I'm back from a maker of small household appliances that supplies retail chains under many labels. They want a corded window cleaning robot with two round turning pads, held to the glass by suction, and an infrared remote. It is for households with tall panes that nobody can reach safely. Volume: 60,000 a year.

What they need:
- It works on panes from 400 x 400 mm, and passes behind outside blinds. That allows 330 mm of length, 165 of width and 95 of height, plug included.
- Robot and remote together weigh under 1.2 kg, since people hold the robot to the glass at arm's length.
- It is rated at 24 V and 80 W. They already stock the adapter: 24 V, 3.75 A, right-angled 5.5 x 2.5 mm barrel plug with an M8 x 0.75 screw collar.
- Suction goes up to 5000 Pa, the figure on the box.
- Standing still on mains power, it holds 2.5 kg hung on it. A 60 N pull on the lead may drag it, but must not break it.
- After a power cut it stays up and sounds an alarm for 20 minutes. No fault in the wiping drives may drop it (IEC 60335-1). It takes a 4 mm safety rope.
- It lives with wet cloths, detergent and damp air, at 0 to 40 °C. Cloths come off by hand for washing.
- The remote has ten commands and two AAA cells, measures at most 170 x 45 x 20 mm, and works from either side of the pane.
- Factory cost is at most 32 euros without the adapter.

Like others in the trade, they have a tool room, presses, die casting, moulding, turning and milling, ultrasonic welding, painting, printing, a board line and hand assembly. Their suppliers cover textiles, rubber, foam, springs, motors, bearings, magnets, cells and cable.

## Design

**What the glass asks**

I take the robot as 10 N, and damp microfibre on glass at a friction of 0.45, which tests must confirm. The load cases are:
- one pad gripping while the other wipes: 10 N of weight
- both pads gripping with 2.5 kg hung on: 35 N
- a 60 N pull on the lead
- a pad stalled against the window frame
- the robot pulled off the glass by hand while suction is on.

**1. Pads of 147 mm, 150 mm apart**

Suction acts out to a radius of about 60 mm, so each pad presses with π x 0.06² x 5000 = 57 N, or 40 N at 3500 Pa. Two pads at 5000 Pa hold 2 x 57 x 0.45 = 51 N against the 35 N. Pads of 120 mm with the same rim would hold only about 31 N.

The pads run 3 mm apart and stand 6.7 mm beyond the body, so cloth meets the window frame before the shell does.

**2. One fan between the discs**

A fan for each pad would survive a leak at the other. It would also need a second brushless motor, which would strain the 32 euros, and the space over each disc is taken by its drive. One fan in the middle draws from both pads through a flat duct on the chassis floor. The price is that a pad crossing a gap robs the other of suction. That could drop the robot, so the discs' ports must be narrowed until one pad alone holds it, even on battery. With the body upright that takes 10 / 0.45 = 22 N, or about 2000 Pa, with the other disc's ports open to the air. Near level the weight also twists the pad with 0.75 N m, or 12 N at a radius of 62 mm, and together they take √(10² + 12²) / 0.45 = 35 N, or about 3100 Pa. The ports' size has to be worked out from the fan's flow at 12 V and the pads' ordinary leaks, at which narrow ports cost suction. With the battery down to 12 V the fan gives 2800 Pa at most, or 32 x 0.45 = 14 N a pad against 10, so that is where to test it with one pad over a gap. Near level 2800 Pa is too little whatever the ports: the pad may slip round until the body hangs, or the robot may fall. That is still open: the pack needs a fifth cell, which at 15 V and the fan driver's limit of 2.3 A allows some 20,500 rpm and 3600 Pa, and its room and charger have to be worked out.

The impeller is 71 mm across. At 24,000 rpm its blade tips run at 86 m/s, and 5000 Pa is 0.56 of ρu² (1.2 x 86² = 8900 Pa), which suits backward-curved blades. The motor ends at 79.5 mm, under a cover whose inside is at 81.4 mm there.

**3. Staying up without mains**

The fan runs straight from the battery, so its voltage sets the suction. Four lithium cells, down to 12 V, turn a motor wound for 1500 rpm a volt at 18,000 rpm, less what its load takes: 5000 x (18/24)² = 2800 Pa. That holds 2 x 32 x 0.45 = 29 N against 10 N. Two cells, down to 6 V, would hold about 7 N, and the robot would fall.

The fan then takes 55 W x 0.75³ = 23 W, so 14.8 V x 0.7 Ah lasts 27 minutes. Drives and charger have their own fuse and diode, so that a fault there can't take the fan's supply. There is no emergency stop: the remote's stop key halts the pads and leaves the fan on.

**4. Worm drives lying flat**

At 3500 Pa a wiping pad asks 40 x 0.45 x 0.062 m + 0.07 for its seal = 1.19 N m. Swinging the body from level asks 10 N x 75 mm = 0.75 N m of the gripping pad.

A motor upright on the disc's axis, 47 mm long, with some 25 mm of planetary gearing, shaft and terminals, needs about 85 mm. Between the chassis floor and the 95 mm limit there are 77. So each motor lies parallel to the glass and drives a 70-tooth wheel by a single-start worm.

- Efficiency, with a friction of 0.08 in grease: tan 6.6° / tan 11.4° = 57%.
- Rated torque: 0.032 x 70 x 0.57 = 1.28 N m at 70 rpm, rounded down to 1.25. The current limit of 1.5 A gives about 1.9, and I size for 1.95.
- At 5000 Pa a pad with full friction would ask 1.7 N m. In wiping, full suction is therefore for slipping pads and short moments.
- The lead angle exceeds the friction angle, so the worm doesn't lock itself. On mains the bridge shorts an idle motor to brake it; on battery the bridges have no supply, and the body's creep about a single pad is to be tested.

Brushed motors without encoders serve the cost. An inertial sensor gives the body's angle, and the motor current shows the frame.

The wheel is acetal on a brass worm, with 0.15 mm added to the centre distance for its growth when warm. The gearbox is PBT-GF30, which doesn't swell in damp air; die-cast zinc would weigh about four times as much. The shaft is 8 mm stainless steel in two sealed ball bearings, one on each side of the wheel.

**5. Air past a turning disc**

Air passes each disc through twelve 5.5 mm ports, so the deck between them can carry torque to the hub. A felt ring, squeezed by 0.3 mm, closes the running gap to the chassis. Foam seals the duct lid, the gearboxes and the fan. The fan's exhaust rises through slots in its top and leaves by vents in the cover, away from the main board.

**6. Cloths that come off by hand**

Each cloth is stretched over a polypropylene ring. Six lugs carry the torque, and six spring catches in the disc's edge hold the ring on. Hooks and loops would be simpler, but they would let air leak at the rim.

**7. Cover, lead and rope**

The cover is one ABS moulding with walls that lean, so that it leaves a straight mould. Slots through those walls would need slides, so the vents are separate pieces. The floor under the power inlet is 2.6 mm thick, for the pull on the lead. Each end has a 5 mm hole for the rope.

**8. Remote on the far side**

One light board with an infrared receiver sits under a dark window in the cover. A second looks through the underside, between the discs, and so through the pane. The remote is 152 x 38 mm and 16.2 mm high over its keys.

**9. Leads**

No lead crosses a turning joint, since the body swings but never goes round. Inlet, motors, button and loudspeaker each have a two-way plug series of their own. The two motors share one, and a swap shows in the final test. The leads of inlet and button lie in slotted combs, and all the cover's leads have slack to raise it by 80 mm.

**Making it at 60,000 a year**
- Moulded in ABS: chassis, cover, vents, badge, duct lid, fan bowl, discs, remote shells and door. Their deep walls have draft, and their screw bosses are cored.
- Moulded in other plastics: PC windows, PP cloth rings, PA6-GF30 fan top, PBT-GF30 gearboxes, impeller and shroud. The shroud is welded on ultrasonically, and the wheel is balanced by notching its rims.
- Worm wheel: moulded onto the knurled shaft, then hobbed, because slanted teeth can't leave a straight mould.
- Metal: turned brass worms, turned and milled shafts, stamped steel motor plates.
- Sheet: felt, foam and PET label, die-cut. The keymat is pressed silicone, the cloths are cut and sewn microfibre with an elastic hem, and the four circuit boards are FR4.
- Bought: motors, bearings, battery, loudspeaker, button, inlet, connectors, sensor, tube and 45 screws.

**Assembly**
1. Build both drives aside: motor with worm, then wheel, grease and lid.
2. Fit under window, loudspeaker, main board and duct lid to the chassis, then the drives.
3. Fit pressure tube and battery, and plug in the lower leads.
4. Screw down the fan bowl, then the balanced fan.
5. Fit vents, window, button and inlet to the cover.
6. Hold the cover up, plug in its leads and last the battery, and screw it on from below.
7. Fit felts, discs and pads, then badge and label.

For service, the pads pull off, one screw frees each disc, and then six free the cover.

**Check against the brief**
- Size: met, 297 x 147 x 85 mm against 330 x 165 x 95, plug included. A 400 mm pane leaves 103 mm beyond the robot's length; the gait there is to be tested.
- Adapter: met, the inlet takes its 5.5 x 2.5 mm plug and M8 x 0.75 collar.
- Mass: met at the design figure of 1.02 kg with the remote. The sum of the pieces may come out some 60 g higher, still under 1.2; weigh first samples.
- 24 V and 80 W: met in wiping (2.65 A, 64 W). On slippery glass 3.3 A makes 79 W, which is close to the rating and is to be tested. The limiter's short peaks of 3.6 A, or 86 W, are no miss: IEC 60335-1 lets a motor-operated appliance of this size take 20% over its rating, 80 x 1.2 = 96 W, and the adapter gives 90.
- 5000 Pa: to be tested.
- 2.5 kg hung on: 51 N against 35 by calculation, only 36 at 3500 Pa. That is too thin, so the controller must keep 5000 Pa whenever the robot stands still on mains, at the cost of noise. It must also park the body upright: hung from an end hole of a level body, the load puts 25 x 210 / 150 + 5 = 40 N on one pad, which holds 26. To be tested on wet glass.
- 60 N on the lead: to be tested at the inlet.
- 20 minutes: missed with a pad over a gap, where the robot may fall until the discs' ports are narrowed, and near level on a low battery even then, for want of the fifth cell. With both pads sealed, 27 with a fresh pack; to be tested with an aged one, and for suction at 12 V. The alarm too.
- Drive faults and IEC 60335-1: separate supplies provided; to be tested.
- Rope: met for size, 4 mm in a passage of at least 4.9 mm; its hold in a fall is to be tested.
- Wet cloths, detergent, damp, and 0 to 40 °C: to be tested, with the discs' catches first, since detergent can crack strained ABS. I expect the worm wheel to come near acetal's long-term limit of about 90 °C in lasting work on dry glass, so it is measured first.
- Cloths off by hand: to be tested.
- Remote: size (152 x 38 x 16.2 mm against 170 x 45 x 20), two AAA cells and ten commands met; range through glass to be tested.
- Cost: not costed, so the 32 euros aren't shown; all pieces and labour must be priced before release. The single fan, brushed motors and missing encoders serve it.

One more weak spot: when the body swings near level, weight and the wiping pad's reaction can add up to more than one pad grips. The gait must avoid that. Near level the wiping pad has to turn so that its reaction lifts the body; in the model it always helps the swing, downward too. Upright, that reaction alone takes all the twist that the gripping pad can hold, 40 x 0.45 x 0.062 m = 1.12 N m at 3500 Pa, with the weight still to carry; there the body swings along with it and isn't held against it. The swing speed that relieves the pad enough has to be worked out, and both are to be tested on wet glass.

The model that follows doesn't have the narrower ports, the fifth cell or these changes to controller and gait yet, and they must be made before its release.

design.py (build123d, millimetres) builds the pieces and their assembly, and ends with product, the parts list, where each made piece names the folder of its shop programs. Its other words: bodies: what moves as one, the first standing still; joins: how the copies of a body hold; joints: a tree, each at 0 in the pose drawn; couples: gears, screws, belts and cables; cables: drawn only; order: each copy with the way it comes from, and how far; show: about six seconds of the product at work; stands: false if it is held, hung or bolted down; mounted: what a wall, door or bench holds; in_place: wound, tied or threaded where it sits; carries: the load of its use; yearly: how many are made in a year; spec: the ratings, loads, sizes and flows of such a product; drives: what moves each axis; tools: tool points with their payload; tolerances: datums, sizes and fits that matter, by piece. Part 1 of 3:

FILE: design.py
"""Twin-disc window cleaning robot with its remote.

The robot's own frame: X along the body toward the light window, Y across, Z away from the glass, origin on the glass
between the discs. Many pieces stand on their own axis, at their level above the glass."""

import functools
import math

from build123d import *


DISC_X = 75  # each disc's axis from the middle
WALL = 2
DRAFT = 1
LEAN = 22
HEIGHT = 265

# Levels above the glass
FLOOR_Z = 17.5  # underside of the chassis
SEAM_Z = 24  # chassis to cover
DECK_Z = 61  # crown edge, and the floor of the side scoops
TOP_Z = 85

# Cover: radius about a disc's axis and level of the seam, band, ledge, knee and crown
RIM = [(66.8, SEAM_Z), (66.2, 37), (63.4, 39.5), (57.8, 52), (49.6, DECK_Z)]
RIM_ROUND = 1.5
DOME_ALONG, DOME_ACROSS = 375, 110  # radii of the dome
WAIST_Y, WAIST_R, WAIST_LEAN, WAIST_ROUND = 33.5, 255, 15, 3.5  # foot of a scoop's wall, its radius in plan, its lean, its rim
BAY_X, BAY_Z, BAY_SLOPE = 62, 66.4, 7.5  # end bays: foot of the inner wall, and the fall of the floor
BAY_HALF, BAY_FLARE, BAY_LEAN, BAY_CORNER, BAY_ROUND = 18.6, 17.5, 14, 3, 1.2
GRILLE_X, GRILLE_D = 74, 1.8  # centre of the arcs of holes, and the holes
GRILLE_ROWS = [(46.7, 15, 74), (42.5, 14, 75)]  # radius, holes, spread in degrees
NOTCH_X, NOTCH_W, NOTCH_Z = 130.5, 12, 38.5  # rope notch
ROPE_X, ROPE_D = 134.5, 5
BADGE_D, BADGE_T, BADGE_Z = 32, 1.6, 83.4
VENT_HALF, VENT_DROP, VENT_SLOTS, VENT_PITCH, VENT_SLOT_W = 47, 5, 5, 8, 2.6
END_VENT_HALF, END_VENT_Z = 16, 75
VENT_FLANGE, VENT_LAP, VENT_PLAY = 1.2, 4, 0.15
WINDOW_FROM, WINDOW_TO, WINDOW_TIP = 4, 41, 46  # along the bay's floor: inner edge, outer corners, crest of the arc
WINDOW_HALVES, WINDOW_CORNER, WINDOW_T = (15.6, 25), 2, 1.2
WINDOW_SINK, WINDOW_LEDGE = 1, 2.5
LAMP_AT, LAMP_PITCH, LAMP_D = 29, 11, 3
LABEL_AT, LABEL_SIZE, LABEL_T = 6.8, (12, 34), 0.25
BUTTON_AT, INLET_AT, OVAL_W, OVAL_SINK = 23.6, 41.6, 19.6, 0.5
BUTTON_THREAD, INLET_THREAD = 16, 8
PANEL_T = 2.6  # the floor of the oval bears a tug on the lead

# Thread-forming screws, ISO 7049 sizes
SCREW_D, SCREW_L, PILOT, CLEAR, BOSS_D = 2.9, 9.5, 2.3, 3.2, 6.2
SMALL_D, SMALL_L, SMALL_PILOT, SMALL_CLEAR, SMALL_BOSS = 2.2, 6.5, 1.75, 2.4, 4.6
TOWERS = [(x, y) for x in (100, -100) for y in (42, -42)] + [(0, 53.5), (0, -53.5)]  # cover screws
TOWER_Z, TOWER_D = 44, 9.4

KEY_X, LIP_H, LIP_T = 40, 3, 1.3  # the lip that locates the cover, and the key that lets it on one way only
COMBS, COMB_Y, COMB_Z = (-58, -22, 12), (-48.4, -41.2), (53, 58)  # slotted ribs that grip the cover's leads: places, width, tip and floor of the slots
INLET_WIRE, BUTTON_WIRE = (1.7, -46.2), (1.1, -43.1)  # diameter, and y of the slot

# Disc drives, in their own frame: disc axis on Z, worm along X on the +Y side, motor toward -X
DRIVE_TURN = -13.5  # swings each motor between fan and cover
AXIS_Z = 35.5  # worm axis, middle of the wheel and split of the gearbox
MODULE, TEETH, PRESSURE, BACKLASH, WHEEL_W = 0.8, 70, 20, 0.05, 7
TOOTH_T = 1.45  # on the pitch circle: the acetal tooth takes more of the pitch than the brass thread
WORM_PITCH_D, WORM_BODY_D = 7, 4.8
HELIX = math.degrees(math.asin(MODULE / WORM_PITCH_D))  # the worm's lead angle, and the slant of the wheel's teeth
LEAD = math.pi * MODULE / math.cos(math.radians(HELIX))
WHEEL_R = TEETH * LEAD / (2 * math.pi)
MESH_ROOM = 0.15  # the acetal wheel grows 0.13 when 50 K warm; cold, the mesh has 0.16 of play and 0.35 at the tips
WORM_Y = WHEEL_R + WORM_PITCH_D / 2 + MESH_ROOM
MOTOR_X, WORM_X, THREAD_X, TAIL_X, WORM_END_X = -28, -25.5, (-7, 7), 14.5, 21
MOTOR_D, MOTOR_L, MOTOR_CAP, MOTOR_TAB, MOTOR_TAB_Y = 27.7, 47, 5.5, 3.5, 9  # size 395
MOTOR_SHAFT, MOTOR_SHAFT_L, MOTOR_BOSS, MOTOR_SCREW_Y = 2.3, 10.5, 10, 8
SHAFT_TIP_D, SHAFT_TIP_L = 1.5, 1  # the taper that leads the motor's shaft into the worm
PLATE_W, PLATE_H, PLATE_T, PLATE_CORNER = 33, 15, 1.5, 1.5
MAIN_BEARING, TAIL_BEARING = (8, 16, 5, 10.6), (3, 10, 4, 5.2)  # 688 and 623: bore, outside, width, inner ring
CLIP_GROOVE, CLIP_D, CLIP_T = 2.3, 6, 0.6  # DIN 6799
BEARING_Z, BEARING_SEATS = (24.5, 40.1), (15.93, 16.03)  # the lower one is pressed in, the upper one slides; a shoulder backs each
SHAFT_D, SHAFT_Z, WHEEL_Z, DISC_FLATS, DISC_FLATS_L = 10, 8.8, 31.5, 6, 13.2  # the wheel is moulded onto a knurl, the disc sits on a square
DISC_SCREW, DISC_TAP_L, DISC_WASHER, DISC_FLOAT = 4, 10, (4.3, 9, 0.8), 0.1  # ISO 7089; it bears on the shaft's end, so that no screw load rests on the plastic
CASE_R, CASE_DEEP, CASE_WALL, CASE_BOSS_D, EAR_T, EAR_D = 31.7, 6.3, 2.1, 20, 2, 8
EAR_R, EAR_Y, FOOT_T, DOWEL_D = 36.4, 44, 3.4, 2.5

# Duct and fan
DUCT_R, DUCT_HALF, DUCT_Z, LID_Z, AIR_R = 21.5, 15, 25.2, 26.2, 18
LID_TOP = LID_Z + WALL
GASKET_T, GASKET_LAP, FOAM_RING = 1.5, 1.5, (24.4, 33, 1.5)
SPIGOT_PLAY, SPIGOT_T, SPIGOT_H = 0.25, 1.4, 3  # the lip that locates the gasket on the lid, and the lid in the duct
STOP_R, STOP_D, STOP_PLAY = 19.5, 3, 0.1  # pads by which the gearboxes keep the lid's ends down
LEGS, LEG_FLOOR = [(x, y) for x in (26, -26) for y in (20.5, -20.5)], 1.6
TAP_AT, TAP_D, TAP_Z = (33, -7), 3, 33.5  # nipple for the pressure tube
TUBE_D, TUBE_BORE, TUBE_Z, TUBE_BEND = 4.5, 2.5, 40.8, 6.5
FAN_R, BOWL_Z, FAN_TOP_Z, FAN_MOTOR_Z, FAN_WALL = 40.3, 48.5, 56.8, 62, 1.8
FAN_POST_R, FAN_POST_ANGLES = 45.5, (20, 160, 200, 340)
VOLUTE_T, TONGUE_ANGLE = 1.5, -57  # the closed wall round the impeller, and the tongue behind each outlet
OUTLET_R, OUTLET_ANGLES, OUTLET_SPAN = (34.4, 38.4), (-47, -34, -6.5, 6.5, 34, 47), 10.5  # slots in the fan's top, under the spine and its vents
IMPELLER_R, IMPELLER_Z, IMPELLER_T, BLADES, EYE_R = 35.5, 54.5, 1.3, 9, 10.7
TRIM_RIM = 1.3  # back plate and shroud stand beyond the blades, and are notched there to balance the wheel
GATE_R, GATE_PAD = 5.1, 2.8  # a pad beside the hub takes the gate, clear of the collar; its twin keeps the balance
SHROUD_Z, NECK_Z, HUB_Z, HUB_D = (47.4, 50.6), 42.5, (48, 58.5), 8
FAN_MOTOR_D, FAN_MOTOR_H, FAN_SHAFT, FAN_FLAT, FAN_THREAD, FAN_SCREW_R, FAN_PILOT = 36, 17.5, 4, 3.5, 3, 12.5, 10
FAN_COLLAR, FAN_WASHER, HUB_PRESS, HUB_SQUEEZE = (7.5, 1.3), (3.2, 7, 0.5), 0.02, 0.05  # the hub is clamped between the shaft's collar and an ISO 7089 washer

# Discs, rings and cloths
CLOTH_R, CLOTH_T, CLOTH_H, HEM_R = 73.5, 3, 14.5, 63.5
RING_R = CLOTH_R - CLOTH_T  # the elastic hem draws the cloth tight over it; the two pads run 3 apart
RING_IN, RING_TOP, DISC_R, DISC_RIM_Z, DISC_EDGE_Z, DISC_DECK_R, DISC_DECK_Z = 54, 9.2, 61.2, 5, 9, 30, 14.8
DISC_HUB_D, DISC_RIBS, LUGS, LUG_R, LUG = 14, 12, 6, 57, (2.4, 6)
DISC_PORT_D = 5.5  # the deck runs in to the hub and carries the torque; the air passes it by one port between each two spokes
LUG_H, LUG_TIP, LUG_PLAY = 4.5, (1, 1), (0.8, 0.4)  # pointed, and so high that the catches can't grip before the lugs have found their slots
CATCH_R, CATCH_LAP, CATCH_W, ARM_L, ARM_T, ARM_GAP = 62, 0.5, 3, 12, 1.6, 1.2  # spring arms in the disc's edge, behind the ring's bead
PIPS, PIP_R, PIP_D, PIP_H = 36, 66, 1.8, 0.8  # bite into the cloth's back and drive it
FELT = 38, 46, 3  # soft wool felt, SAE F-13, squeezed by 0.3: 11 N, and 0.07 N m of drag

# Electrics
BOARD_X, BOARD_Y, BOARD_Z, BOARD_T, BOARD_CUT = (7, 92), (-60.5, -26), 23, 1.6, 1.5
BOARD_SEATS = [(11, -30), (11, -56.5), (87.5, -55.5), (87.5, -30)]
BOARD_PIN, *BOARD_SCREWS = BOARD_SEATS  # a pin under the fan, so that the board tilts out with the fan in place
CONNECTORS = {  # JST: ways, pitch, length, width, height, height with the plug
    "VH2": (2, 3.96, 7.8, 8.5, 9.4, 14.5), "XH2": (2, 2.5, 7.4, 5.75, 7, 9.8), "XH3": (3, 2.5, 9.9, 5.75, 7, 9.8), "XH4": (4, 2.5, 12.4, 5.75, 7, 9.8), "SH6": (6, 1, 8, 2.9, 4.25, 6.3),
    "PH2": (2, 2, 5.9, 4.5, 6, 8), "ZH2": (2, 1.5, 4.5, 3.5, 4.5, 5.6)}
TAILS = {  # solder pins: across, length, row off the socket's middle, hole
    "VH": (1.14, 3.7, 0.55, 1.7), "XH": (0.64, 3.4, 0.525, 1), "PH": (0.5, 3.4, 0.55, 0.75), "ZH": (0.5, 3.4, 0.45, 0.73)}
# Only leads with the same pin-out share a plug: inlet, motors, button and loudspeaker each have a two-way series of their own
SOCKETS = {"inlet": ("VH2", 20.5, -54.5, 0), "battery": ("XH3", 11.5, -45.5, 270), "button": ("PH2", 66.8, -56, 0), "fan": ("XH4", 34, -56, 0), "lower motor": ("XH2", 46.5, -56, 0),
           "upper motor": ("XH2", 58, -56, 0), "upper lights": ("SH6", 76.5, -57, 0), "under lights": ("SH6", 33, -29.5, 0), "speaker": ("ZH2", 87.5, -43, 90)}
BOARD_RIBS = 41.5, 62.4  # under the row of sockets, between their solder pins
SENSOR_AT, SENSOR_H, LIGHT_SOCKET_X = (44.5, -31.5), 9, 3.5
LIGHT_BOARD, LIGHT_T, LIGHT_GAP, LIGHT_SCREWS = (16, 29), 1.2, 5.7, [(4.2, 10.5), (4.2, -10.5)]
LAMP_X, LAMP_RISE = -4.5, 2
EYE_AT, EYE_SIZE = (LAMP_X, 32), (22, 34)  # the window that looks through the glass
BATTERY, BATTERY_AT, PAD = (52, 24, 24), (-45, 45.8), (40, 18, 2)
BATTERY_Z = FLOOR_Z + WALL + PAD[2]
SPEAKER_AT, SPEAKER_D, SPEAKER_Z = (116, -16), 20, 44
BUTTON_HEAD, BUTTON_CAP, BUTTON_DEEP, BUTTON_TRAVEL, TAG_L = 18, 12, 9, 0.8, 3
INLET_D, INLET_DEEP, INLET_OUT, INLET_NUT, PLUG_H, PLUG_ARM, PLUG_TURN = 11, 8, 6.5, 11, 12, 15, 15

# Remote, in its own frame: X across, Y toward its lamp, keys toward +Z
REMOTE_W, REMOTE_L, REMOTE_AT, REMOTE_TURN = 38, 152, (-220, -236), 30
REMOTE_T, REMOTE_SEAM, REMOTE_WALL = 15, 8, 1.6
KEYS = [(0, 57, 18, 8.6, 2.5), *[(x, y, 12, 8.6, 2.5) for y in (41.7, -9.5) for x in (-9, 9)]]  # x, y, width, height, corner
PAD_KEY, OK_KEY, KEY_RISE = (0, 18, 31.4, 31.4, 9), (0, 18, 13.2, 13.2, 4), 1.2
CONTACTS = [k[:2] for k in (*KEYS, OK_KEY)] + [(PAD_KEY[0] + x, PAD_KEY[1] + y) for x, y in ((0, 11.8), (11.8, 0), (0, -11.8), (-11.8, 0))]
MAT_ROOM, MAT_T, REMOTE_BOARD_T, MAT_Y, REMOTE_BOARD_W = 2.4, 0.8, 1.2, (-16, 63.5), 34
SKIRT_RUN, SKIRT_RISE, SKIRT_T, OK_GROOVE = 1, 1.5, 0.5, 2.2  # each key stands on a cone of 40 Shore A that snaps through
KEY_TRAVEL, PILL_D, PILL_T, MAT_RIBS, AIR_WAY = 1, 4, 0.5, (-15.4, -1.4, 35.5, 49.4, 62.9), (1.2, 0.3)
REMOTE_SCREWS, REMOTE_PINS, REMOTE_BOSS_Z = [(-12, 68.5), (12, 68.5), (0, -71.2)], [(0, -9.5), (13, 57)], 5
CELL_D, CELL_L, CELL_X, CELL_Z, CELL_BAY, CELL_BAY_HALF, CELL_WALL = 10.3, 44.3, 5.5, 7.2, (-66.6, -18), 13, 1.2  # AAA
REMOTE_PIN_HOLE, REMOTE_WIRE_Y, REMOTE_WIRE_HOLE = 2.2, -14, 0.8
LATCH_W, LATCH_Z, DOOR_LAP, CONTACT_T, CONTACT_Z = 8, 7.8, 0.6, 0.3, 11.6
SPRING_FREE, SPRING_FITTED, DIMPLE = 6.5, 3.6, 1  # the shortest AAA cell, 43.5, presses its spring in by 2.4
NAIL_HALF, NAIL_L, NAIL_Z = 5, 3.5, 1.75

MIN = Align.CENTER, Align.CENTER, Align.MIN
MAX = Align.CENTER, Align.CENTER, Align.MAX
ENDS = Rot(0, 0, 0), Rot(0, 0, 180)  # the robot is point-symmetric
BAY = Pos(BAY_X, 0, BAY_Z) * Rot(0, BAY_SLOPE, 0)  # the floor of the upper bay


def tan(angle):
    return math.tan(math.radians(angle))


def cos(angle):
    return math.cos(math.radians(angle))


def polar(radius, angle):
    return radius * cos(angle), radius * cos(angle - 90)


def both(shape):
    """A feature at both ends of the robot."""
    return [end * shape for end in ENDS]


def polygon(points):
    return Face(Wire.make_polygon(points))


def post(x, y, d, start, end, draft=DRAFT):
    """A boss or a cored hole along Z: d across at the level start, narrowing toward the level end."""
    way = Plane((x, y, start), z_dir=(0, 0, end - start))
    if not draft:
        return Solid.make_cylinder(d / 2, abs(end - start), way)
    return Solid.make_cone(d / 2, d / 2 - abs(end - start) * tan(draft), abs(end - start), way)


def drafted(outline, start, end, draft=DRAFT):
    """An outline on XY, extruded from the level start to the level end and narrowing on the way."""
    face = outline.face()
    solid = Solid.extrude_taper(face if face.normal_at().Z > 0 else -face, (0, 0, abs(end - start)), draft)
    return Pos(0, 0, start) * (solid if solid.center().Z * (end - start) > 0 else solid.mirror(Plane.XY))


def block(xs, ys, start, end, corner=0, draft=DRAFT):
    """A drafted rib, pad or pocket between two x and two y."""
    face = polygon([(xs[0], ys[0]), (xs[1], ys[0]), (xs[1], ys[1]), (xs[0], ys[1])])
    face = face.fillet_2d(corner, face.vertices()) if corner else face
    return drafted(face, start, end, draft) if draft else Solid.extrude(Pos(0, 0, start) * face, (0, 0, end - start))


def turned(profile, arc=360):
    """A profile of (radius, level), revolved about Z."""
    face = profile if isinstance(profile, Face) else polygon([(r, 0, z) for r, z in profile])
    return Solid.revolve(face, arc, Axis.Z)


def stadium(profile, rounds=(), radius=0):
    """A solid whose side follows the profile of (radius, level) round both disc axes."""
    face = polygon([(r, 0, z) for r, z in [(0, profile[0][1]), *profile, (0, profile[-1][1])]])
    if rounds:
        face = face.fillet_2d(radius, [v for v in face.vertices() if any(math.dist((v.X, v.Z), p) < 0.01 for p in rounds)])
    end = Pos(DISC_X, 0, 0) * Rot(0, 0, -90) * turned(face, 180)
    side = Solid.extrude(Pos(-DISC_X, 0, 0) * Rot(0, 0, 90) * face, (2 * DISC_X, 0, 0))
    return side.fuse(ENDS[1] * side, *both(end)).clean().solid()


def inset(line, by):
    """A polyline moved to its left."""
    ways = [Vector(b[0] - a[0], b[1] - a[1]).normalized() for a, b in zip(line, line[1:])]
    lefts = [Vector(-w.Y, w.X) for w in (ways[0], *ways, ways[-1])]
    return [tuple(Vector(p) + (a + b) * (by / (1 + a.dot(b))))[:2] for p, a, b in zip(line, lefts, lefts[1:])]


def at_level(a, b, z):
    return a[0] + (b[0] - a[0]) * (z - a[1]) / (b[1] - a[1]), z


def ring(inner, outer, start, end):
    return turned([(inner / 2, start), (outer / 2, start), (outer / 2, end), (inner / 2, end)])


def rib(a, b, width, start, end, draft=DRAFT / 2):
    """A drafted rib from the point a to the point b."""
    return Pos(*a) * Rot(0, 0, math.degrees(math.atan2(b[1] - a[1], b[0] - a[0]))) * block((0, math.dist(a, b)), (-width / 2, width / 2), start, end, draft=draft)


def pilot(x, y, mouth, floor, d=PILOT):
    """The cored hole of a thread-forming screw."""
    return post(x, y, d + 0.05, mouth, floor, DRAFT / 2)


def four_flats(d, across, start, end):
    """A square whose corners keep the shaft's round."""
    return post(0, 0, d, start, end, 0) & block((-across / 2, across / 2), (-across / 2, across / 2), start, end, draft=0)


DRIVES = [end * Pos(DISC_X, 0, 0) * Rot(0, 0, DRIVE_TURN) for end in ENDS]
CASE_SCREWS = [(-15, EAR_Y), polar(EAR_R, 33), polar(EAR_R, 246)]
CASE_MOUNTS = [(2, EAR_Y), polar(EAR_R, 322), polar(EAR_R, 229)]
CASE_DOWELS = [(-6.5, EAR_Y - 1.5), polar(EAR_R - 1.5, 213)]
FAN_POSTS = [polar(FAN_POST_R, a) for a in FAN_POST_ANGLES]
MOTOR = Location(Plane((MOTOR_X, WORM_Y, AXIS_Z), x_dir=(0, -1, 0), z_dir=(1, 0, 0)))  # the motor's face; its X looks at the wheel
EYE = Pos(*EYE_AT, FLOOR_Z + WINDOW_SINK) * Rot(0, 180, 0)
WINDOW = BAY * Pos(0, 0, -WINDOW_SINK)


# ---------------------------------------------------------------- cover and trim


def dome(depth):
    """All that lies under the dome, depth below its skin."""
    centre = TOP_Z - DOME_ALONG
    half = 0.8 * DOME_ACROSS
    crest, edge = TOP_Z - depth, TOP_Z - DOME_ACROSS + math.sqrt((DOME_ACROSS - depth) ** 2 - half**2)
    arc = Edge.make_three_point_arc((0, -half, edge), (0, 0, crest), (0, half, edge))
    section = Face(Wire([arc, *Wire.make_polygon([(0, half, edge), (0, half, 0), (0, -half, 0), (0, -half, edge)], close=False).edges()]))
    axis = Axis((0, 0, centre), (0, 1, 0))
    return Solid.revolve(section.rotate(axis, -30), 60, axis)


def scoop(depth):
    """The room beside the spine on the +Y side, reaching depth into its wall."""
    radius = lambda z: WAIST_R + depth / cos(WAIST_LEAN) + (z - DECK_Z) * tan(WAIST_LEAN)
    return Pos(0, WAIST_Y + WAIST_R, 0) * turned([(0, 10), (radius(10), 10), (radius(95), 95), (0, 95)])


def bay(depth):
    """The walls of the upper end bay, run through from top to bottom."""
    top, far = 90, 105
    outline = [(BAY_X + far, -BAY_HALF - far * tan(BAY_FLARE)), (BAY_X, -BAY_HALF), (BAY_X, BAY_HALF), (BAY_X + far, BAY_HALF + far * tan(BAY_FLARE))]
    room = drafted(polygon(inset(outline, depth / cos(BAY_LEAN) + (top - BAY_Z) * tan(BAY_LEAN))), top, 20, BAY_LEAN)
    return room.fillet(BAY_CORNER + depth, [e for e in room.edges() if e.center().X < BAY_X + 10 and e.bounding_box().size.Z > 1])


@functools.cache
def skin(depth=0):
    """The cover's outer body, or the room that lies depth inside it."""
    line = inset(RIM, depth)
    line = [at_level(line[0], line[1], SEAM_Z - bool(depth)), *line[1:-1], at_level(line[-2], line[-1], TOP_Z + 2)]
    reach = 120
    with BuildPart() as body:
        add(dome(depth))
        add(block((-reach, reach), (-80, 80), 25, 95, draft=0), mode=Mode.INTERSECT)
        add(both(scoop(depth)) + both(bay(depth)), mode=Mode.SUBTRACT)
        rims = [e for e in body.faces().filter_by(GeomType.TORUS)[0].edges() if abs(e.center().X) < reach - 0.1]
        waists = [e for e in rims if abs(e.center().Y) > WAIST_Y / 2 and abs(e.center().X) < 1]
        bays = [e for e in rims if e not in waists]
        if depth < BAY_ROUND / 2:
            fillet(bays, BAY_ROUND - depth)
        fillet([body.edges().sort_by_distance(e.center())[0] for e in waists], WAIST_ROUND - depth)
        add(block((-150, 150), (-75, 75), 22, DECK_Z - depth, draft=0).cut(*both(bay(depth))))
        floor = bay(depth + 1).split(Plane(BAY * Pos(0, 0, -depth)), Keep.BOTTOM)
        add(both(floor))
        add(stadium(line, () if depth else line[1:-1], RIM_ROUND), mode=Mode.INTERSECT)
        notch = block((NOTCH_X - 0.8 - depth, NOTCH_X + 30), (-NOTCH_W / 2 - depth, NOTCH_W / 2 + depth), DECK_Z, NOTCH_Z - depth, NOTCH_W / 2 - 0.5 + depth, 2)
        add(both(notch), mode=Mode.SUBTRACT)
    return body.part


def vent_outline(grow, lap=0):
    """A side vent, seen across the robot and run through the +Y wall of the spine."""
    crest = TOP_Z - VENT_DROP - (WAIST_Y - 5) ** 2 / (2 * DOME_ACROSS) + grow
    half, foot = VENT_HALF + grow + lap, DECK_Z - WALL + 0.2
    top = crest - half**2 / (2 * 180)
    with BuildSketch(Plane.XZ.offset(-15)) as outline:
        with BuildLine():
            Polyline((1 - half, top), (-half, foot), (half, foot), (half - 1, top))
            ThreePointArc((half - 1, top), (0, crest), (1 - half, top))
        make_face()
        fillet(outline.vertices().group_by(Axis.Y)[-1], 1.5 + grow)
    return Solid.extrude(outline.sketch.face(), (0, 30, 0))


def vent_opening():
    """The core comes up behind the spine's wall and shuts on the cavity just outside it."""
    rise = vent_outline(VENT_PLAY).fuse(block((-VENT_HALF - VENT_PLAY - 0.1, VENT_HALF + VENT_PLAY + 0.1), (15, 45), DECK_Z - 4, DECK_Z - WALL + 0.3))
    return rise.cut(scoop(-VENT_PLAY))


def end_wall(depth):
    """The plane that lies depth behind the upper bay's inner wall; its normal looks into the bay."""
    return Plane((BAY_X - depth / cos(BAY_LEAN), 0, BAY_Z), x_dir=(0, 1, 0), z_dir=(cos(BAY_LEAN), 0, cos(90 - BAY_LEAN)))


def end_vent_outline(grow, lap=0, foot=BAY_Z - WALL + 0.2):
    half, top = END_VENT_HALF + grow + lap, END_VENT_Z + grow
    x = BAY_X - 10
    face = polygon([(x, -half, foot), (x, half, foot), (x, half - 0.6, top), (x, 0.6 - half, top)])
    return Solid.extrude(face.fillet_2d(1 + grow, face.vertices().group_by(Axis.Z)[-1]), (15, 0, 0))


def end_vent_opening():
    return end_vent_outline(VENT_PLAY, foot=BAY_Z - WALL - 1).split(end_wall(-VENT_PLAY), Keep.BOTTOM)


def window_outline(grow=0):
    """The light window on the floor of the upper bay."""
    inner, outer = WINDOW_HALVES
    with BuildSketch() as outline:
        with BuildLine():
            Polyline((WINDOW_TO, -outer), (WINDOW_FROM, -inner), (WINDOW_FROM, inner), (WINDOW_TO, outer))
            ThreePointArc((WINDOW_TO, outer), (WINDOW_TIP, 0), (WINDOW_TO, -outer))
        make_face()
        if grow:
            offset(amount=grow, kind=Kind.INTERSECTION)
        fillet(outline.vertices(), max(WINDOW_CORNER + grow, 1))
    return outline.face()


def on_bay(along, sink=0):
    """A place on the floor of the lower bay; its X points to the robot's lower end."""
    return ENDS[1] * BAY * Pos(along, 0, -sink)


def oval(grow):
    """The recess round the button and the inlet."""
    with BuildSketch() as outline:
        with Locations(((BUTTON_AT + INLET_AT) / 2, 0)):
            SlotCenterToCenter(INLET_AT - BUTTON_AT, OVAL_W + 2 * grow)
    return outline.face()


def sunk(outline, depth):
    """A pocket in a bay's floor, with its walls along the pull."""
    return Solid.extrude(BAY * Pos(0, 0, -depth) * outline, (0, 0, depth + 1.5))


GRILLE = [(GRILLE_X + r * cos(a), r * cos(a - 90)) for r, n, spread in GRILLE_ROWS for a in (spread * (k / (n - 1) - 0.5) for k in range(n))]


def make_cover():
    with BuildPart() as cover:
        add(skin())
        add(skin(WALL), mode=Mode.SUBTRACT)
        inside = [post(x, y, 2 * SCREW_D + 0.2, DECK_Z, TOWER_Z, DRAFT / 2) for x, y in TOWERS]
        inside += [Rot(0, 0, 40) * post(0, 0, BADGE_D + 8, TOP_Z, BADGE_Z - WALL, 30)]  # floor under the badge
        inside += [rib((BATTERY_AT[0] + x, 40), (BATTERY_AT[0] + x, 49), 1.3, DECK_Z, BATTERY_Z + BATTERY[2] + PAD[2] - 0.6) for x in (-12, 12)]  # hold the battery down
        inside += [rib((KEY_X, -63.4), (KEY_X, -67), 1.4, 39, SEAM_Z + 0.3)]  # key
        slots = [block((-DISC_X, DISC_X), (y - d / 2, y + d / 2), *COMB_Z, draft=DRAFT / 2) for d, y in (INLET_WIRE, BUTTON_WIRE)]
        inside += [rib((x, COMB_Y[0]), (x, COMB_Y[1]), 1.2, DECK_Z, COMB_Z[0]).cut(*slots) for x in COMBS]
        add([feature & skin(WALL / 2) for feature in inside])
        add([pilot(x, y, TOWER_Z, DECK_Z) & skin(WALL) for x, y in TOWERS], mode=Mode.SUBTRACT)  # cored to the wall, against sink marks
        add(both(vent_opening()) + both(end_vent_opening()), mode=Mode.SUBTRACT)
        add(post(0, 0, BADGE_D + 0.9, TOP_Z + 1, BADGE_Z), mode=Mode.SUBTRACT)
        add(sunk(window_outline(0.4), WINDOW_SINK), mode=Mode.SUBTRACT)
        add(sunk(window_outline(-WINDOW_LEDGE), WALL + 1), mode=Mode.SUBTRACT)
        add(Solid.extrude(on_bay(0, OVAL_SINK + PANEL_T) * oval(0.8), (0, 0, PANEL_T - 1)))
        add(ENDS[1] * sunk(oval(0), OVAL_SINK), mode=Mode.SUBTRACT)
        for along, d in ((BUTTON_AT, BUTTON_THREAD), (INLET_AT, INLET_THREAD)):
            x, y, z = on_bay(along, OVAL_SINK + PANEL_T / 2).position
            add(post(x, y, d + 0.6, z - 4, z + 4, 0), mode=Mode.SUBTRACT)
        add([hole for x, y in GRILLE for hole in both(post(x, y, GRILLE_D, DECK_Z - 7, DECK_Z + 3, 0))], mode=Mode.SUBTRACT)
        add(both(post(ROPE_X, 0, ROPE_D, NOTCH_Z - 3, NOTCH_Z + 1, 0)), mode=Mode.SUBTRACT)
    return cover.part.fix()


def make_side_vent():
    with BuildPart() as vent:
        add((vent_outline(0) & scoop(WALL + 0.1)).cut(scoop(0.05)))
        add((vent_outline(1, VENT_LAP) & scoop(WALL + 0.05 + VENT_FLANGE)).cut(scoop(WALL + 0.05)))
        with BuildSketch(Plane.XZ.offset(-15)):
            with Locations((0, DECK_Z + 7.5)):
                with GridLocations(VENT_PITCH, 0, VENT_SLOTS, 1):
                    SlotOverall(10, VENT_SLOT_W, rotation=90)
        extrude(amount=-30, mode=Mode.SUBTRACT)
    return vent.part


def make_end_vent():
    between = lambda solid, a, b: solid.split(end_wall(a), Keep.BOTTOM).split(end_wall(b), Keep.TOP)
    with BuildPart() as vent:
        add(between(end_vent_outline(0), 0.05, WALL + 0.1))
        add(between(end_vent_outline(0.8, 1), WALL + 0.05, WALL + 0.05 + VENT_FLANGE))
        with BuildSketch(Plane.YZ.offset(BAY_X - 10)):
            with Locations((0, BAY_Z + 2.6), (0, BAY_Z + 6)):
                SlotOverall(2 * END_VENT_HALF - 5, 1.5)
        extrude(amount=15, mode=Mode.SUBTRACT)
    return vent.part


def make_badge():
    with BuildPart() as badge:
        Cylinder(BADGE_D / 2, BADGE_T, align=MIN)
        fillet(badge.edges().sort_by(Axis.Z)[-1], 0.6)
    return badge.part


def make_label():
    with BuildPart() as label:
        with BuildSketch():
            RectangleRounded(*LABEL_SIZE, 1.2)
        extrude(amount=LABEL_T)
    return label.part


def light_window(outline, place):
    """A dark pane with the three lamp holes and the two bosses of its board; place is the board's middle."""
    with BuildPart() as window:
        extrude(outline, WINDOW_T, dir=(0, 0, 1))
        add([place * post(x, y, SMALL_BOSS, 0, -LIGHT_GAP) for x, y in LIGHT_SCREWS])
        add([place * pilot(x, y, -LIGHT_GAP, 0.1, SMALL_PILOT) for x, y in LIGHT_SCREWS], mode=Mode.SUBTRACT)
        with Locations(place * Pos(LAMP_X, 0, 0)):
            with GridLocations(0, LAMP_PITCH, 1, 3):
                Hole((LAMP_D + 0.2) / 2)
    return window.part


def make_light_window():
    return light_window(window_outline(), Pos(LAMP_AT - LAMP_X, 0, 0))


def make_under_window():
    with BuildSketch() as outline:
        RectangleRounded(*EYE_SIZE, WINDOW_CORNER)
    return light_window(outline.face(), Pos())


# ---------------------------------------------------------------- chassis and duct


def dumbbell(grow, start, end, draft=DRAFT):
    """The duct's outline: round above each disc, with a waist between."""
    ends = both(post(DISC_X, 0, 2 * (DUCT_R + grow), start, end, draft))
    return block((-DISC_X, DISC_X), (-DUCT_HALF - grow, DUCT_HALF + grow), start, end, draft=draft).fuse(*ends)


def chassis_cores(grow=0):
    """What is cored from the underside: the screw towers and the rope's way."""
    towers = [post(x, y, TOWER_D - 2.2 + grow, FLOOR_Z, TOWER_Z - WALL + grow) for x, y in TOWERS]
    rope = post(ROPE_X, 0, ROPE_D + 0.6 + grow, FLOOR_Z, NOTCH_Z - WALL).fuse(block((ROPE_X, ROPE_X + 12), (-2.6 - grow, 2.6 + grow), FLOOR_Z, SEAM_Z - WALL + grow))
    return towers + both(rope)


def make_chassis():
    edge, floor = RIM[0][0], FLOOR_Z + WALL
    lip = edge - WALL - 0.2
    mounts = [(drive * Pos(x, y)).position for drive in DRIVES for x, y in CASE_MOUNTS]
    with BuildPart() as chassis:
        add(stadium([(edge - 2, FLOOR_Z), (edge - 0.9, FLOOR_Z + 1.2), (edge - 0.5, SEAM_Z), (lip, SEAM_Z), (lip - 0.3, SEAM_Z + LIP_H)]))
        add(stadium([(lip - LIP_T - 0.3, floor), (lip - LIP_T - 0.1, SEAM_Z + LIP_H + 1)]), mode=Mode.SUBTRACT)
        add(block((KEY_X - 1.2, KEY_X + 1.2), (-edge, 5 - edge), SEAM_Z + LIP_H, SEAM_Z), mode=Mode.SUBTRACT)
        add(dumbbell(0, floor, DUCT_Z).cut(dumbbell(-WALL, DUCT_Z, floor)))
        add(both(Pos(DISC_X, 0, 0) * ring(FELT[1] + 0.4, FELT[1] + 3.2, FLOOR_Z - 1, FLOOR_Z)))  # collar round the seal
        add(post(0, 0, 5, FLOOR_Z, FLOOR_Z - 1, 20))  # foot of the sprue
        add([post(x, y, TOWER_D + 0.8, floor, TOWER_Z) for x, y in TOWERS])
        add(both(post(ROPE_X, 0, ROPE_D + 3.8, floor, NOTCH_Z - WALL - 0.2)) + both(block((ROPE_X, DISC_X + lip - 0.5), (-4.2, 4.2), floor, SEAM_Z - 0.2)))
        bosses = [(x, y, LID_Z) for x, y in LEGS] + [(p.X, p.Y, AXIS_Z - FOOT_T) for p in mounts]
        add([post(x, y, BOSS_D + 0.2, floor, z) for x, y, z in bosses])
        add([pilot(x, y, z, floor) for x, y, z in bosses], mode=Mode.SUBTRACT)
        add([post(x, y, SMALL_BOSS + 0.4, *ends) for x, y in BOARD_SCREWS for ends in ((floor, BOARD_Z), (FLOOR_Z, FLOOR_Z - 1))])
        add([pilot(x, y, BOARD_Z, FLOOR_Z + 0.05, SMALL_PILOT) for x, y in BOARD_SCREWS], mode=Mode.SUBTRACT)
        add([post(*BOARD_PIN, 3.8, floor, BOARD_Z), post(*BOARD_PIN, SMALL_CLEAR - 0.4, BOARD_Z, BOARD_Z + 1.2, 5)])
        add([rib((x, BOARD_Y[0] + 8), (x, BOARD_Y[0] + 1), 1.3, floor, BOARD_Z) for x in BOARD_RIBS])
        for drive in DRIVES:  # cradle under each motor
            cradle = rib((MOTOR_X - 32, WORM_Y - 10), (MOTOR_X - 32, WORM_Y + 10), 1.5, floor, 27.5)
            add(drive * cradle.cut(MOTOR * post(0, 0, MOTOR_D + 0.2, 0, -MOTOR_L, 0)))
        (x, y), (long, wide, _) = BATTERY_AT, BATTERY
        pocket = lambda grow, start, end: block((x - long / 2 - grow, x + long / 2 + grow), (y - wide / 2 - grow, y + wide / 2 + grow), start, end, grow + 0.4)
        add(pocket(1.9, floor, DUCT_Z).cut(pocket(0.45, DUCT_Z, floor)))
        add(post(*SPEAKER_AT, SPEAKER_D + 3, floor, SPEAKER_Z + 1, DRAFT / 2))  # the speaker's seat and back room
        add([post(*SPEAKER_AT, SPEAKER_D - 1.2, SPEAKER_Z, floor, DRAFT / 2), post(*SPEAKER_AT, SPEAKER_D + 0.3, SPEAKER_Z + 1, SPEAKER_Z, 0)], mode=Mode.SUBTRACT)
        add(Pos(*SPEAKER_AT) * block((-13, -7), (-3, 3), SPEAKER_Z + 1, SPEAKER_Z - 8), mode=Mode.SUBTRACT)
        stiffeners = [((DISC_X, DUCT_R - 1), (DISC_X, lip - 1)), ((DISC_X + DUCT_R - 1.3, 4), (DISC_X + 56, 30)), ((-DISC_X, DUCT_R - 1), (-DISC_X, lip - 1))]
        add([rib(*ends, 1.3, floor, floor + 3) for ends in stiffeners] + [ENDS[1] * rib(*ends, 1.3, floor, floor + 3) for ends in stiffeners[:2]])
        add(chassis_cores(), mode=Mode.SUBTRACT)
        with Locations(*[(x, y, TOWER_Z) for x, y in TOWERS]):
            Hole(CLEAR / 2, WALL + 1)
        with Locations((DISC_X, 0, floor), (-DISC_X, 0, floor)):
            Cylinder(AIR_R, WALL, align=MAX, mode=Mode.SUBTRACT)
        with BuildSketch(Plane(EYE)):
            RectangleRounded(EYE_SIZE[0] + 0.8, EYE_SIZE[1] + 0.4, WINDOW_CORNER + 0.2)
        extrude(amount=WINDOW_SINK, mode=Mode.SUBTRACT)
        with BuildSketch(Plane(EYE)):
            RectangleRounded(LIGHT_BOARD[0] + 1.5, LIGHT_BOARD[1] + 1.5, 1)
        extrude(amount=WINDOW_SINK - WALL, mode=Mode.SUBTRACT)
    return chassis.part


def make_duct_gasket():
    with BuildPart() as gasket:
        add(dumbbell(GASKET_LAP, 0, GASKET_T, 0))
        add(dumbbell(-WALL - SPIGOT_PLAY + 0.05, 0, GASKET_T, 0), mode=Mode.SUBTRACT)
    return gasket.part


def make_duct_lid():
    with BuildPart() as lid:
        add(dumbbell(GASKET_LAP, LID_Z, LID_TOP, 0))
        with BuildSketch(Plane.XY.offset(LID_Z)):
            with Locations(*[(x, 0) for x, y in LEGS if y > 0]):
                SlotCenterToCenter(2 * LEGS[0][1], TOWER_D, rotation=90)
        extrude(amount=WALL)
        add(dumbbell(-WALL - SPIGOT_PLAY, LID_Z, LID_Z - SPIGOT_H, 4).cut(dumbbell(-WALL - SPIGOT_PLAY - SPIGOT_T, LID_Z - SPIGOT_H, LID_Z)))
        stops = [Pos(DISC_X, 0, 0) * post(*polar(STOP_R, a), STOP_D, LID_TOP, AXIS_Z - CASE_DEEP - STOP_PLAY) for a in (0, 120, 240)]
        add([copy for stop in stops for copy in both(stop)])
        add(post(0, 0, FOAM_RING[0] - 0.2, LID_TOP, LID_TOP + 2.8))  # spigot for the fan
        add(post(*TAP_AT, TAP_D + 0.1, LID_TOP, TAP_Z))
        with Locations((0, 0, LID_TOP)):
            Hole(EYE_R)
            with Locations((DISC_X, 0), (-DISC_X, 0)):
                Hole(CASE_BOSS_D / 2 + 0.3)
            with Locations(*LEGS):
                Hole(CLEAR / 2)
            with Locations(TAP_AT):
                Hole(0.5)
    return lid.part


def make_foam_ring():
    with BuildPart() as foam:
        Cylinder(FOAM_RING[1] / 2, FOAM_RING[2], align=MIN)
        Hole(FOAM_RING[0] / 2)
    return foam.part


def make_battery_pad():
    with BuildPart() as pad:
        with BuildSketch():
            RectangleRounded(*PAD[:2], 2)
        extrude(amount=PAD[2])
    return pad.part


# ---------------------------------------------------------------- fan

CHIMNEY_R, CHIMNEY_Z, FUNNEL_Z = FOAM_RING[0] / 2, LID_TOP + 1, 45
FAN_STUD = HUB_Z[0] + HUB_SQUEEZE - FAN_MOTOR_Z, HUB_Z[0] - 4 - FAN_MOTOR_Z  # the threaded end of the motor's shaft
SHROUD_R = EYE_R + 3  # where the shroud's cone starts


def leg_cores(grow=0):
    return [post(x, y, TOWER_D - 2.3 + grow, BOWL_Z + 1, LID_TOP + LEG_FLOOR - grow) for x, y in LEGS]


def make_fan_bowl():
    under, throat = BOWL_Z - FAN_WALL, CHIMNEY_R + 0.3
    with BuildPart() as bowl:
        add(turned([(0, CHIMNEY_Z), (CHIMNEY_R + FAN_WALL, CHIMNEY_Z), (throat + FAN_WALL, FUNNEL_Z - FAN_WALL), (IMPELLER_R + 1, under), (FAN_R, under), (FAN_R, BOWL_Z), (0, BOWL_Z)]))
        add([post(x, y, TOWER_D + 0.5, BOWL_Z - 0.5, LID_TOP) for x, y in LEGS])
        with BuildSketch(Plane.XY.offset(under)):
            with Locations(*[Rot(0, 0, a) * Pos(FAN_POST_R - 3, 0) for a in FAN_POST_ANGLES]):
                SlotCenterToCenter(6, BOSS_D + 1.6)
        extrude(amount=FAN_WALL)
        add(post(0, 0, 2 * FAN_R, BOWL_Z, FAN_TOP_Z).cut(post(0, 0, 2 * (FAN_R - VOLUTE_T), FAN_TOP_Z, BOWL_Z)))
        add(both(rib(polar(IMPELLER_R + 1.4, TONGUE_ANGLE), polar(FAN_R - 0.8, TONGUE_ANGLE), 1.3, BOWL_Z, FAN_TOP_Z)))
        add([post(x, y, BOSS_D + 0.1, BOWL_Z, FAN_TOP_Z) for x, y in FAN_POSTS])
        add([rib(polar(FAN_R - 0.8, a), polar(FAN_POST_R - 2, a), 1.3, BOWL_Z, FAN_TOP_Z - 2) for a in FAN_POST_ANGLES])
        add([pilot(x, y, FAN_TOP_Z, BOWL_Z - 0.3) for x, y in FAN_POSTS], mode=Mode.SUBTRACT)
        add(turned([(0, CHIMNEY_Z), (CHIMNEY_R, CHIMNEY_Z), (throat, FUNNEL_Z), (IMPELLER_R + 1, BOWL_Z), (0, BOWL_Z)]), mode=Mode.SUBTRACT)
        add(leg_cores(), mode=Mode.SUBTRACT)
        with Locations(*[(x, y, LID_TOP) for x, y in LEGS]):
            Hole(CLEAR / 2, WALL + 1)
    return bowl.part


def make_fan_top():
    top, seat, foot = FAN_TOP_Z + FAN_WALL, FAN_MOTOR_D / 2 + 0.5, FAN_MOTOR_D / 2 + 4
    with BuildPart() as plate:
        with BuildSketch(Plane.XZ):
            Polygon((FAN_PILOT / 2 + 0.05, FAN_MOTOR_Z), (FAN_PILOT / 2 + 0.05, FAN_MOTOR_Z - FAN_WALL), (seat - 0.8, FAN_MOTOR_Z - FAN_WALL), (foot - 0.8, FAN_TOP_Z),
                    (FAN_R, FAN_TOP_Z), (FAN_R, top), (foot, top), (seat, FAN_MOTOR_Z), align=None)
        revolve(axis=Axis.Z)
        with BuildSketch(Plane.XY.offset(FAN_TOP_Z)):
            with Locations(*[Rot(0, 0, a) * Pos(FAN_POST_R - 3, 0) for a in FAN_POST_ANGLES]):
                SlotCenterToCenter(6, BOSS_D + 2.4)
        extrude(amount=FAN_WALL)
        add([Pos(x, y, 0) * ring(BOSS_D + 0.1, BOSS_D + 2.1, FAN_TOP_Z - 1.2, FAN_TOP_Z) for x, y in FAN_POSTS])  # sockets on the bowl's posts
        inner, outer = OUTLET_R
        slot = turned([(inner, FAN_TOP_Z), (outer, FAN_TOP_Z), (outer, top), (inner, top)], OUTLET_SPAN)
        add([copy for a in OUTLET_ANGLES for copy in both(Rot(0, 0, a - OUTLET_SPAN / 2) * slot)], mode=Mode.SUBTRACT)
        with Locations(*[(x, y, top) for x, y in FAN_POSTS]):
            Hole(CLEAR / 2)
        with PolarLocations(FAN_SCREW_R, 3):
            Hole(CLEAR / 2, FAN_MOTOR_Z + 1)
    return plate.part


def shroud_face():
    """(radius, level) of the shroud's inner face, with the ridge that centres the blades."""
    level = lambda r: SHROUD_Z[0] + (r - SHROUD_R) * (SHROUD_Z[1] - SHROUD_Z[0]) / (IMPELLER_R - SHROUD_R)
    ridge = (SHROUD_R + IMPELLER_R) / 2
    return [(r, level(r) + rise) for r, rise in ((IMPELLER_R, 0), (ridge + 0.7, 0), (ridge + 0.2, 0.4), (ridge - 0.2, 0.4), (ridge - 0.7, 0), (SHROUD_R, 0))]


def blades():
    """Curved backward, for turning clockwise as seen from the cover, which tightens the nut."""
    curve = Edge.make_three_point_arc(polar(SHROUD_R, 0), polar(24, 30), polar(IMPELLER_R, 54))
    r, root, edge = curve.radius, IMPELLER_T / 2, IMPELLER_T / 2 - (IMPELLER_Z - NECK_Z) * tan(DRAFT / 2)
    wall = Pos(curve.arc_center) * Rot(0, 0, 180) * turned([(r - edge, NECK_Z), (r + edge, NECK_Z), (r + root, IMPELLER_Z), (r - root, IMPELLER_Z)])
    passage = Rot(0, 0, 90) * turned([(SHROUD_R - 0.15, IMPELLER_Z), (IMPELLER_R + 1, IMPELLER_Z), (IMPELLER_R + 1, SHROUD_Z[1]), *shroud_face()])
    blade = (wall & passage & post(0, 0, 2 * (IMPELLER_R - TRIM_RIM), IMPELLER_Z, NECK_Z)).solids().sort_by_distance(curve @ 0.5)[0]
    return [Rot(0, 0, 360 * k / BLADES) * blade for k in range(BLADES)]


def fan_shaft_section(start, end, play=0):
    """The motor's shaft, with its flat."""
    return post(0, 0, FAN_SHAFT + play, start, end, 0) & block((-FAN_SHAFT, FAN_FLAT - FAN_SHAFT / 2 + play / 2), (-FAN_SHAFT, FAN_SHAFT), start, end, draft=0)


def make_impeller():
    with BuildPart() as impeller:
        with Locations((0, 0, IMPELLER_Z)):
            Cylinder(IMPELLER_R, IMPELLER_T, align=MIN)
        add([post(0, 0, HUB_D, IMPELLER_Z, HUB_Z[0], 4), post(0, 0, HUB_D, IMPELLER_Z + IMPELLER_T, HUB_Z[1])])
        add(both(post(GATE_R, 0, GATE_PAD, IMPELLER_Z + IMPELLER_T, HUB_Z[1])))
        add(blades())
        add(fan_shaft_section(*HUB_Z, -HUB_PRESS), mode=Mode.SUBTRACT)
        chamfer(impeller.faces().sort_by(Axis.Z)[-1].inner_wires()[0].edges(), 0.3)
    return impeller.part


def make_shroud():
    low, high = SHROUD_Z
    with BuildPart() as shroud:
        with BuildSketch(Plane.XZ):
            Polygon((EYE_R - 0.1, NECK_Z), (EYE_R + 1, NECK_Z), (EYE_R + 1.2, low - 2.2), (SHROUD_R, low - IMPELLER_T), (IMPELLER_R, high - IMPELLER_T),
                    *shroud_face(), (EYE_R + 0.8, low - 0.9), (EYE_R, low - 2), align=None)
        revolve(axis=Axis.Z)
    return shroud.part


def make_fan_motor():
    with BuildPart() as motor:
        Cylinder(FAN_MOTOR_D / 2, FAN_MOTOR_H, align=MIN)
        fillet(motor.edges().sort_by(Axis.Z)[-1], 1.5)
        Cylinder(FAN_PILOT / 2, FAN_WALL, align=MAX)
        with Locations((FAN_MOTOR_D / 2, 0, 9)):
            Box(4, 9, 4)  # lead outlet
        Hole(FAN_SHAFT / 2 + 0.02, FAN_MOTOR_H - 2)
        with PolarLocations(FAN_SCREW_R, 3):
            Hole(1.5, 5.5)
    return motor.part


def make_fan_motor_shaft():
    with BuildPart() as shaft:
        add(post(0, 0, FAN_SHAFT, HUB_Z[1] - FAN_MOTOR_Z, FAN_MOTOR_H - 2.1, 0))
        add(post(0, 0, FAN_COLLAR[0], HUB_Z[1] - FAN_MOTOR_Z, HUB_Z[1] + FAN_COLLAR[1] - FAN_MOTOR_Z, 0))
        add(fan_shaft_section(FAN_STUD[0], HUB_Z[1] - FAN_MOTOR_Z))
        add(post(0, 0, FAN_THREAD - 0.02, *FAN_STUD, 0))
    return shaft.part


# ---------------------------------------------------------------- disc drives


def inward(x, y):
    """Where an ear meets the gearbox's wall."""
    return (x, EAR_Y - 6) if y > EAR_R else polar(CASE_R - 1, math.degrees(math.atan2(y, x)))


def ear(centre, width):
    root = inward(*centre)
    with BuildSketch(mode=Mode.PRIVATE) as outline:
        SlotCenterPoint(((centre[0] + root[0]) / 2, (centre[1] + root[1]) / 2), centre, width)
    return outline.face()


def motor_notch(way):
    """The opening behind the motor plate; its sides lean, since the mould's halves shut on each other there."""
    return block((MOTOR_X - 6, MOTOR_X + 4), (WORM_Y - MOTOR_D / 2 - 0.4, WORM_Y + MOTOR_D / 2 + 0.4), AXIS_Z, AXIS_Z + way * 11, draft=4)

def gearbox_half(way, boss_z):
    """What base (way -1) and lid (way 1) share: wheel chamber, worm trough, seats of the tail bearing and the motor plate, ears."""
    z = lambda depth: AXIS_Z + way * depth
    across = lambda half: (WORM_Y - half, WORM_Y + half)
    along = lambda d, a, b: Solid.make_cylinder(d / 2, b - a, Plane((a, WORM_Y, AXIS_Z), z_dir=(1, 0, 0)))
    front, (_, tail_d, tail_w, _) = MOTOR_X + PLATE_T, TAIL_BEARING
    with BuildPart() as half:
        add(post(0, 0, 2 * CASE_R, AXIS_Z, z(CASE_DEEP)))
        add(block((front + 3, TAIL_X - 1), (WORM_Y - 10, WORM_Y + 7.4), AXIS_Z, z(7.3), 1))
        add(along(tail_d + 2 * CASE_WALL + 0.4, TAIL_X - 2, WORM_END_X + 2.5) & block((TAIL_X - 3, WORM_END_X + 2.4), across(9), AXIS_Z, z(9)))
        add(block((MOTOR_X - 2.2, front + 4.9), across(PLATE_W / 2 + 2), AXIS_Z, z(PLATE_H / 2 + 2), 1.2))
        add(post(0, 0, CASE_BOSS_D, z(CASE_DEEP), boss_z, DRAFT / 2))
        with BuildSketch(Plane.XY.offset(AXIS_Z)):
            add([ear(p, EAR_D) for p in CASE_SCREWS] + [ear(p, EAR_D - 2) for p in CASE_DOWELS])
        extrude(amount=way * EAR_T)
        if way < 0:
            with BuildSketch(Plane.XY.offset(AXIS_Z)):
                add([ear(p, EAR_D + 2) for p in CASE_MOUNTS])
            extrude(amount=-FOOT_T)
            add([post(x, y, BOSS_D, z(EAR_T), z(9.4)) for x, y in CASE_SCREWS])
            add([rib(p, inward(*p), 1.4, z(EAR_T), z(CASE_DEEP - 0.5)) for p in CASE_SCREWS])
        add(post(0, 0, 2 * (CASE_R - CASE_WALL), AXIS_Z, z(CASE_DEEP - CASE_WALL)), mode=Mode.SUBTRACT)
        add(block((front + 1, TAIL_X - 1.5), across(5.6), AXIS_Z, z(5.5)), mode=Mode.SUBTRACT)
        add(block((front - 0.5, front + 3.1), across(PLATE_W / 2 - 1.6), AXIS_Z, z(PLATE_H / 2)), mode=Mode.SUBTRACT)
        add(block((MOTOR_X - 0.09, front + 0.09), across(PLATE_W / 2 + 0.12), AXIS_Z, z(PLATE_H / 2), draft=DRAFT / 2), mode=Mode.SUBTRACT)
        add(block((MOTOR_X - 4, MOTOR_X + 0.25), across(PLATE_W), AXIS_Z, z(11)) & motor_notch(way), mode=Mode.SUBTRACT)
        add([along(tail_d, TAIL_X - 0.03, TAIL_X + tail_w + 0.03), along(tail_d - 2, TAIL_X - 3, WORM_END_X + 0.7)], mode=Mode.SUBTRACT)
        seats = (MOTOR_X, front, PLATE_W / 2), (TAIL_X, TAIL_X + tail_w, tail_d / 2)
        add([block((a - 0.4, b + 0.4), across(side + 0.4), AXIS_Z, z(1.2), draft=25) for a, b, side in seats], mode=Mode.SUBTRACT)  # lead-ins
    return half.part


def make_gearbox_base():
    seat, mouth, r = BEARING_Z[0], AXIS_Z - CASE_DEEP + CASE_WALL, BEARING_SEATS[0] / 2
    with BuildPart() as base:
        add(gearbox_half(-1, seat - 1.2))
        add(turned([(0, seat - 2), (6.8, seat - 2), (6.8, seat), (r, seat), (r, mouth - 0.7), (r + 0.5, mouth + 0.1), (0, mouth + 0.1)]), mode=Mode.SUBTRACT)
        with Locations(*[(x, y, AXIS_Z) for x, y in CASE_MOUNTS]):
            Hole(CLEAR / 2 + 0.1)
        add([pilot(x, y, AXIS_Z, AXIS_Z - 8.2) for x, y in CASE_SCREWS], mode=Mode.SUBTRACT)
        add([Pos(x, y, AXIS_Z) * turned([(0, 0), (DOWEL_D / 2, 0), (DOWEL_D / 2, 1.6), (DOWEL_D / 2 - 0.4, 2), (0, 2)]) for x, y in CASE_DOWELS])
    return base.part


def make_gearbox_lid():
    seat, mouth, r = BEARING_Z[1] + MAIN_BEARING[2], AXIS_Z + CASE_DEEP - CASE_WALL, BEARING_SEATS[1] / 2
    with BuildPart() as lid:
        add(gearbox_half(1, seat + 2))
        add(turned([(0, mouth - 0.1), (r + 0.5, mouth - 0.1), (r, mouth + 0.6), (r, seat), (6.8, seat), (6.8, seat + 0.6), (0, seat + 0.6)]), mode=Mode.SUBTRACT)
        with Locations(*[(x, y, AXIS_Z) for x, y in CASE_SCREWS]):
            Hole(CLEAR / 2)
        with Locations(*[(x, y, AXIS_Z) for x, y in CASE_DOWELS]):
            Hole(DOWEL_D / 2 + 0.04)
    return lid.part


def make_motor_plate():
    with BuildPart() as plate:
        with BuildSketch():
            RectangleRounded(PLATE_W, PLATE_H, PLATE_CORNER)
            Circle(MOTOR_BOSS / 2 + 0.05, mode=Mode.SUBTRACT)
            with GridLocations(2 * MOTOR_SCREW_Y, 0, 2, 1):
                Circle(1.35, mode=Mode.SUBTRACT)
        extrude(amount=PLATE_T)
    return plate.part


WORM_TIP_D, WORM_ROOT_D = WORM_PITCH_D + 2 * MODULE, WORM_PITCH_D - 2.5 * MODULE
WORM_GAP = round(TOOTH_T + BACKLASH - 2.5 * MODULE * tan(PRESSURE), 2)  # the groove's width at its root
WORM_BORE, WORM_DRILL, DRILL_POINT = MOTOR_SHAFT - 0.01, 2.2, 140
WORM_FLOOR = MOTOR_X + MOTOR_SHAFT_L - WORM_X + SHAFT_TIP_D / 2 / tan(DRILL_POINT / 2)  # the drill's point; the shaft's tip stops on its cone
WORM_DRILL_L = WORM_FLOOR - WORM_DRILL / 2 / tan(DRILL_POINT / 2)
WORM_BORE_L = WORM_DRILL_L - 0.6


def worm_profile():
    """(radius, length from the motor's end) of the turned blank."""
    (start, end), tail, tip = (x - WORM_X for x in THREAD_X), TAIL_X - WORM_X, WORM_END_X - WORM_X
    body, crest, journal = WORM_BODY_D / 2, WORM_TIP_D / 2, TAIL_BEARING[0] / 2
    groove = tail + TAIL_BEARING[2] + 0.03
    return [(body - 0.3, 0), (body, 0.3), (body, start), (crest, start + 1), (crest, end - 1), (body, end), (body, tail), (journal, tail),
            (journal, groove), (CLIP_GROOVE / 2, groove), (CLIP_GROOVE / 2, groove + CLIP_T + 0.05), (journal, groove + CLIP_T + 0.05), (journal, tip - 0.3), (journal - 0.3, tip)]


def make_worm():
    """One start, right hand, lead angle 6.6 degrees. It is pressed onto the motor's knurled shaft up to the bore's floor, with an anvil on the shaft's bare rear end."""
    profile, root, out = worm_profile(), WORM_ROOT_D / 2, WORM_TIP_D / 2 + 0.2
    mouth = WORM_GAP / 2 + (out - root) * tan(PRESSURE)
    groove = Solid.sweep(polygon([(root, 0, -WORM_GAP / 2), (out, 0, -mouth), (out, 0, mouth), (root, 0, WORM_GAP / 2)]), Wire([Edge.make_helix(LEAD, LEAD, root)]), is_frenet=True)
    with BuildPart() as worm:
        add(turned([(0, WORM_FLOOR), (WORM_DRILL / 2, WORM_DRILL_L), (WORM_DRILL / 2, WORM_BORE_L), (WORM_BORE / 2, WORM_BORE_L), (WORM_BORE / 2, 0.3), (WORM_BORE / 2 + 0.3, 0),
                    *profile, (0, profile[-1][1])]))
        for k in range(-5, 4):
            add(Pos(0, 0, (k + 0.5) * LEAD - WORM_X) * groove, mode=Mode.SUBTRACT)
    return worm.part


def wheel_on(outline, twist):
    """Rim, web, ribs and hub of the wheel; its outline turns by twist from face to face."""
    top, bottom, rim, web = AXIS_Z + WHEEL_W / 2, AXIS_Z - WHEEL_W / 2, WHEEL_R - 3, 1.25
    face = Pos(0, 0, bottom) * Rot(0, 0, -twist / 2) * outline
    with BuildPart() as wheel:
        add(Solid.extrude_linear_with_rotation(face, (0, 0, bottom), (0, 0, WHEEL_W), twist) if twist else Solid.extrude(face, (0, 0, WHEEL_W)))
        for way, level in ((1, top), (-1, bottom)):
            add(post(0, 0, 2 * rim, level, AXIS_Z + way * web, 3), mode=Mode.SUBTRACT)
            add(post(0, 0, SHAFT_D + 4.6, AXIS_Z + way * web, AXIS_Z + way * (AXIS_Z - WHEEL_Z)))
            add([rib(polar(SHAFT_D / 2 + 1, a), polar(rim + 0.5, a), 1.5, AXIS_Z + way * web, level - way * 0.5) for a in range(0, 360, 60)])
        add(post(0, 0, SHAFT_D, WHEEL_Z, 2 * AXIS_Z - WHEEL_Z, 0), mode=Mode.SUBTRACT)  # moulded onto the shaft's knurl
    return wheel.part
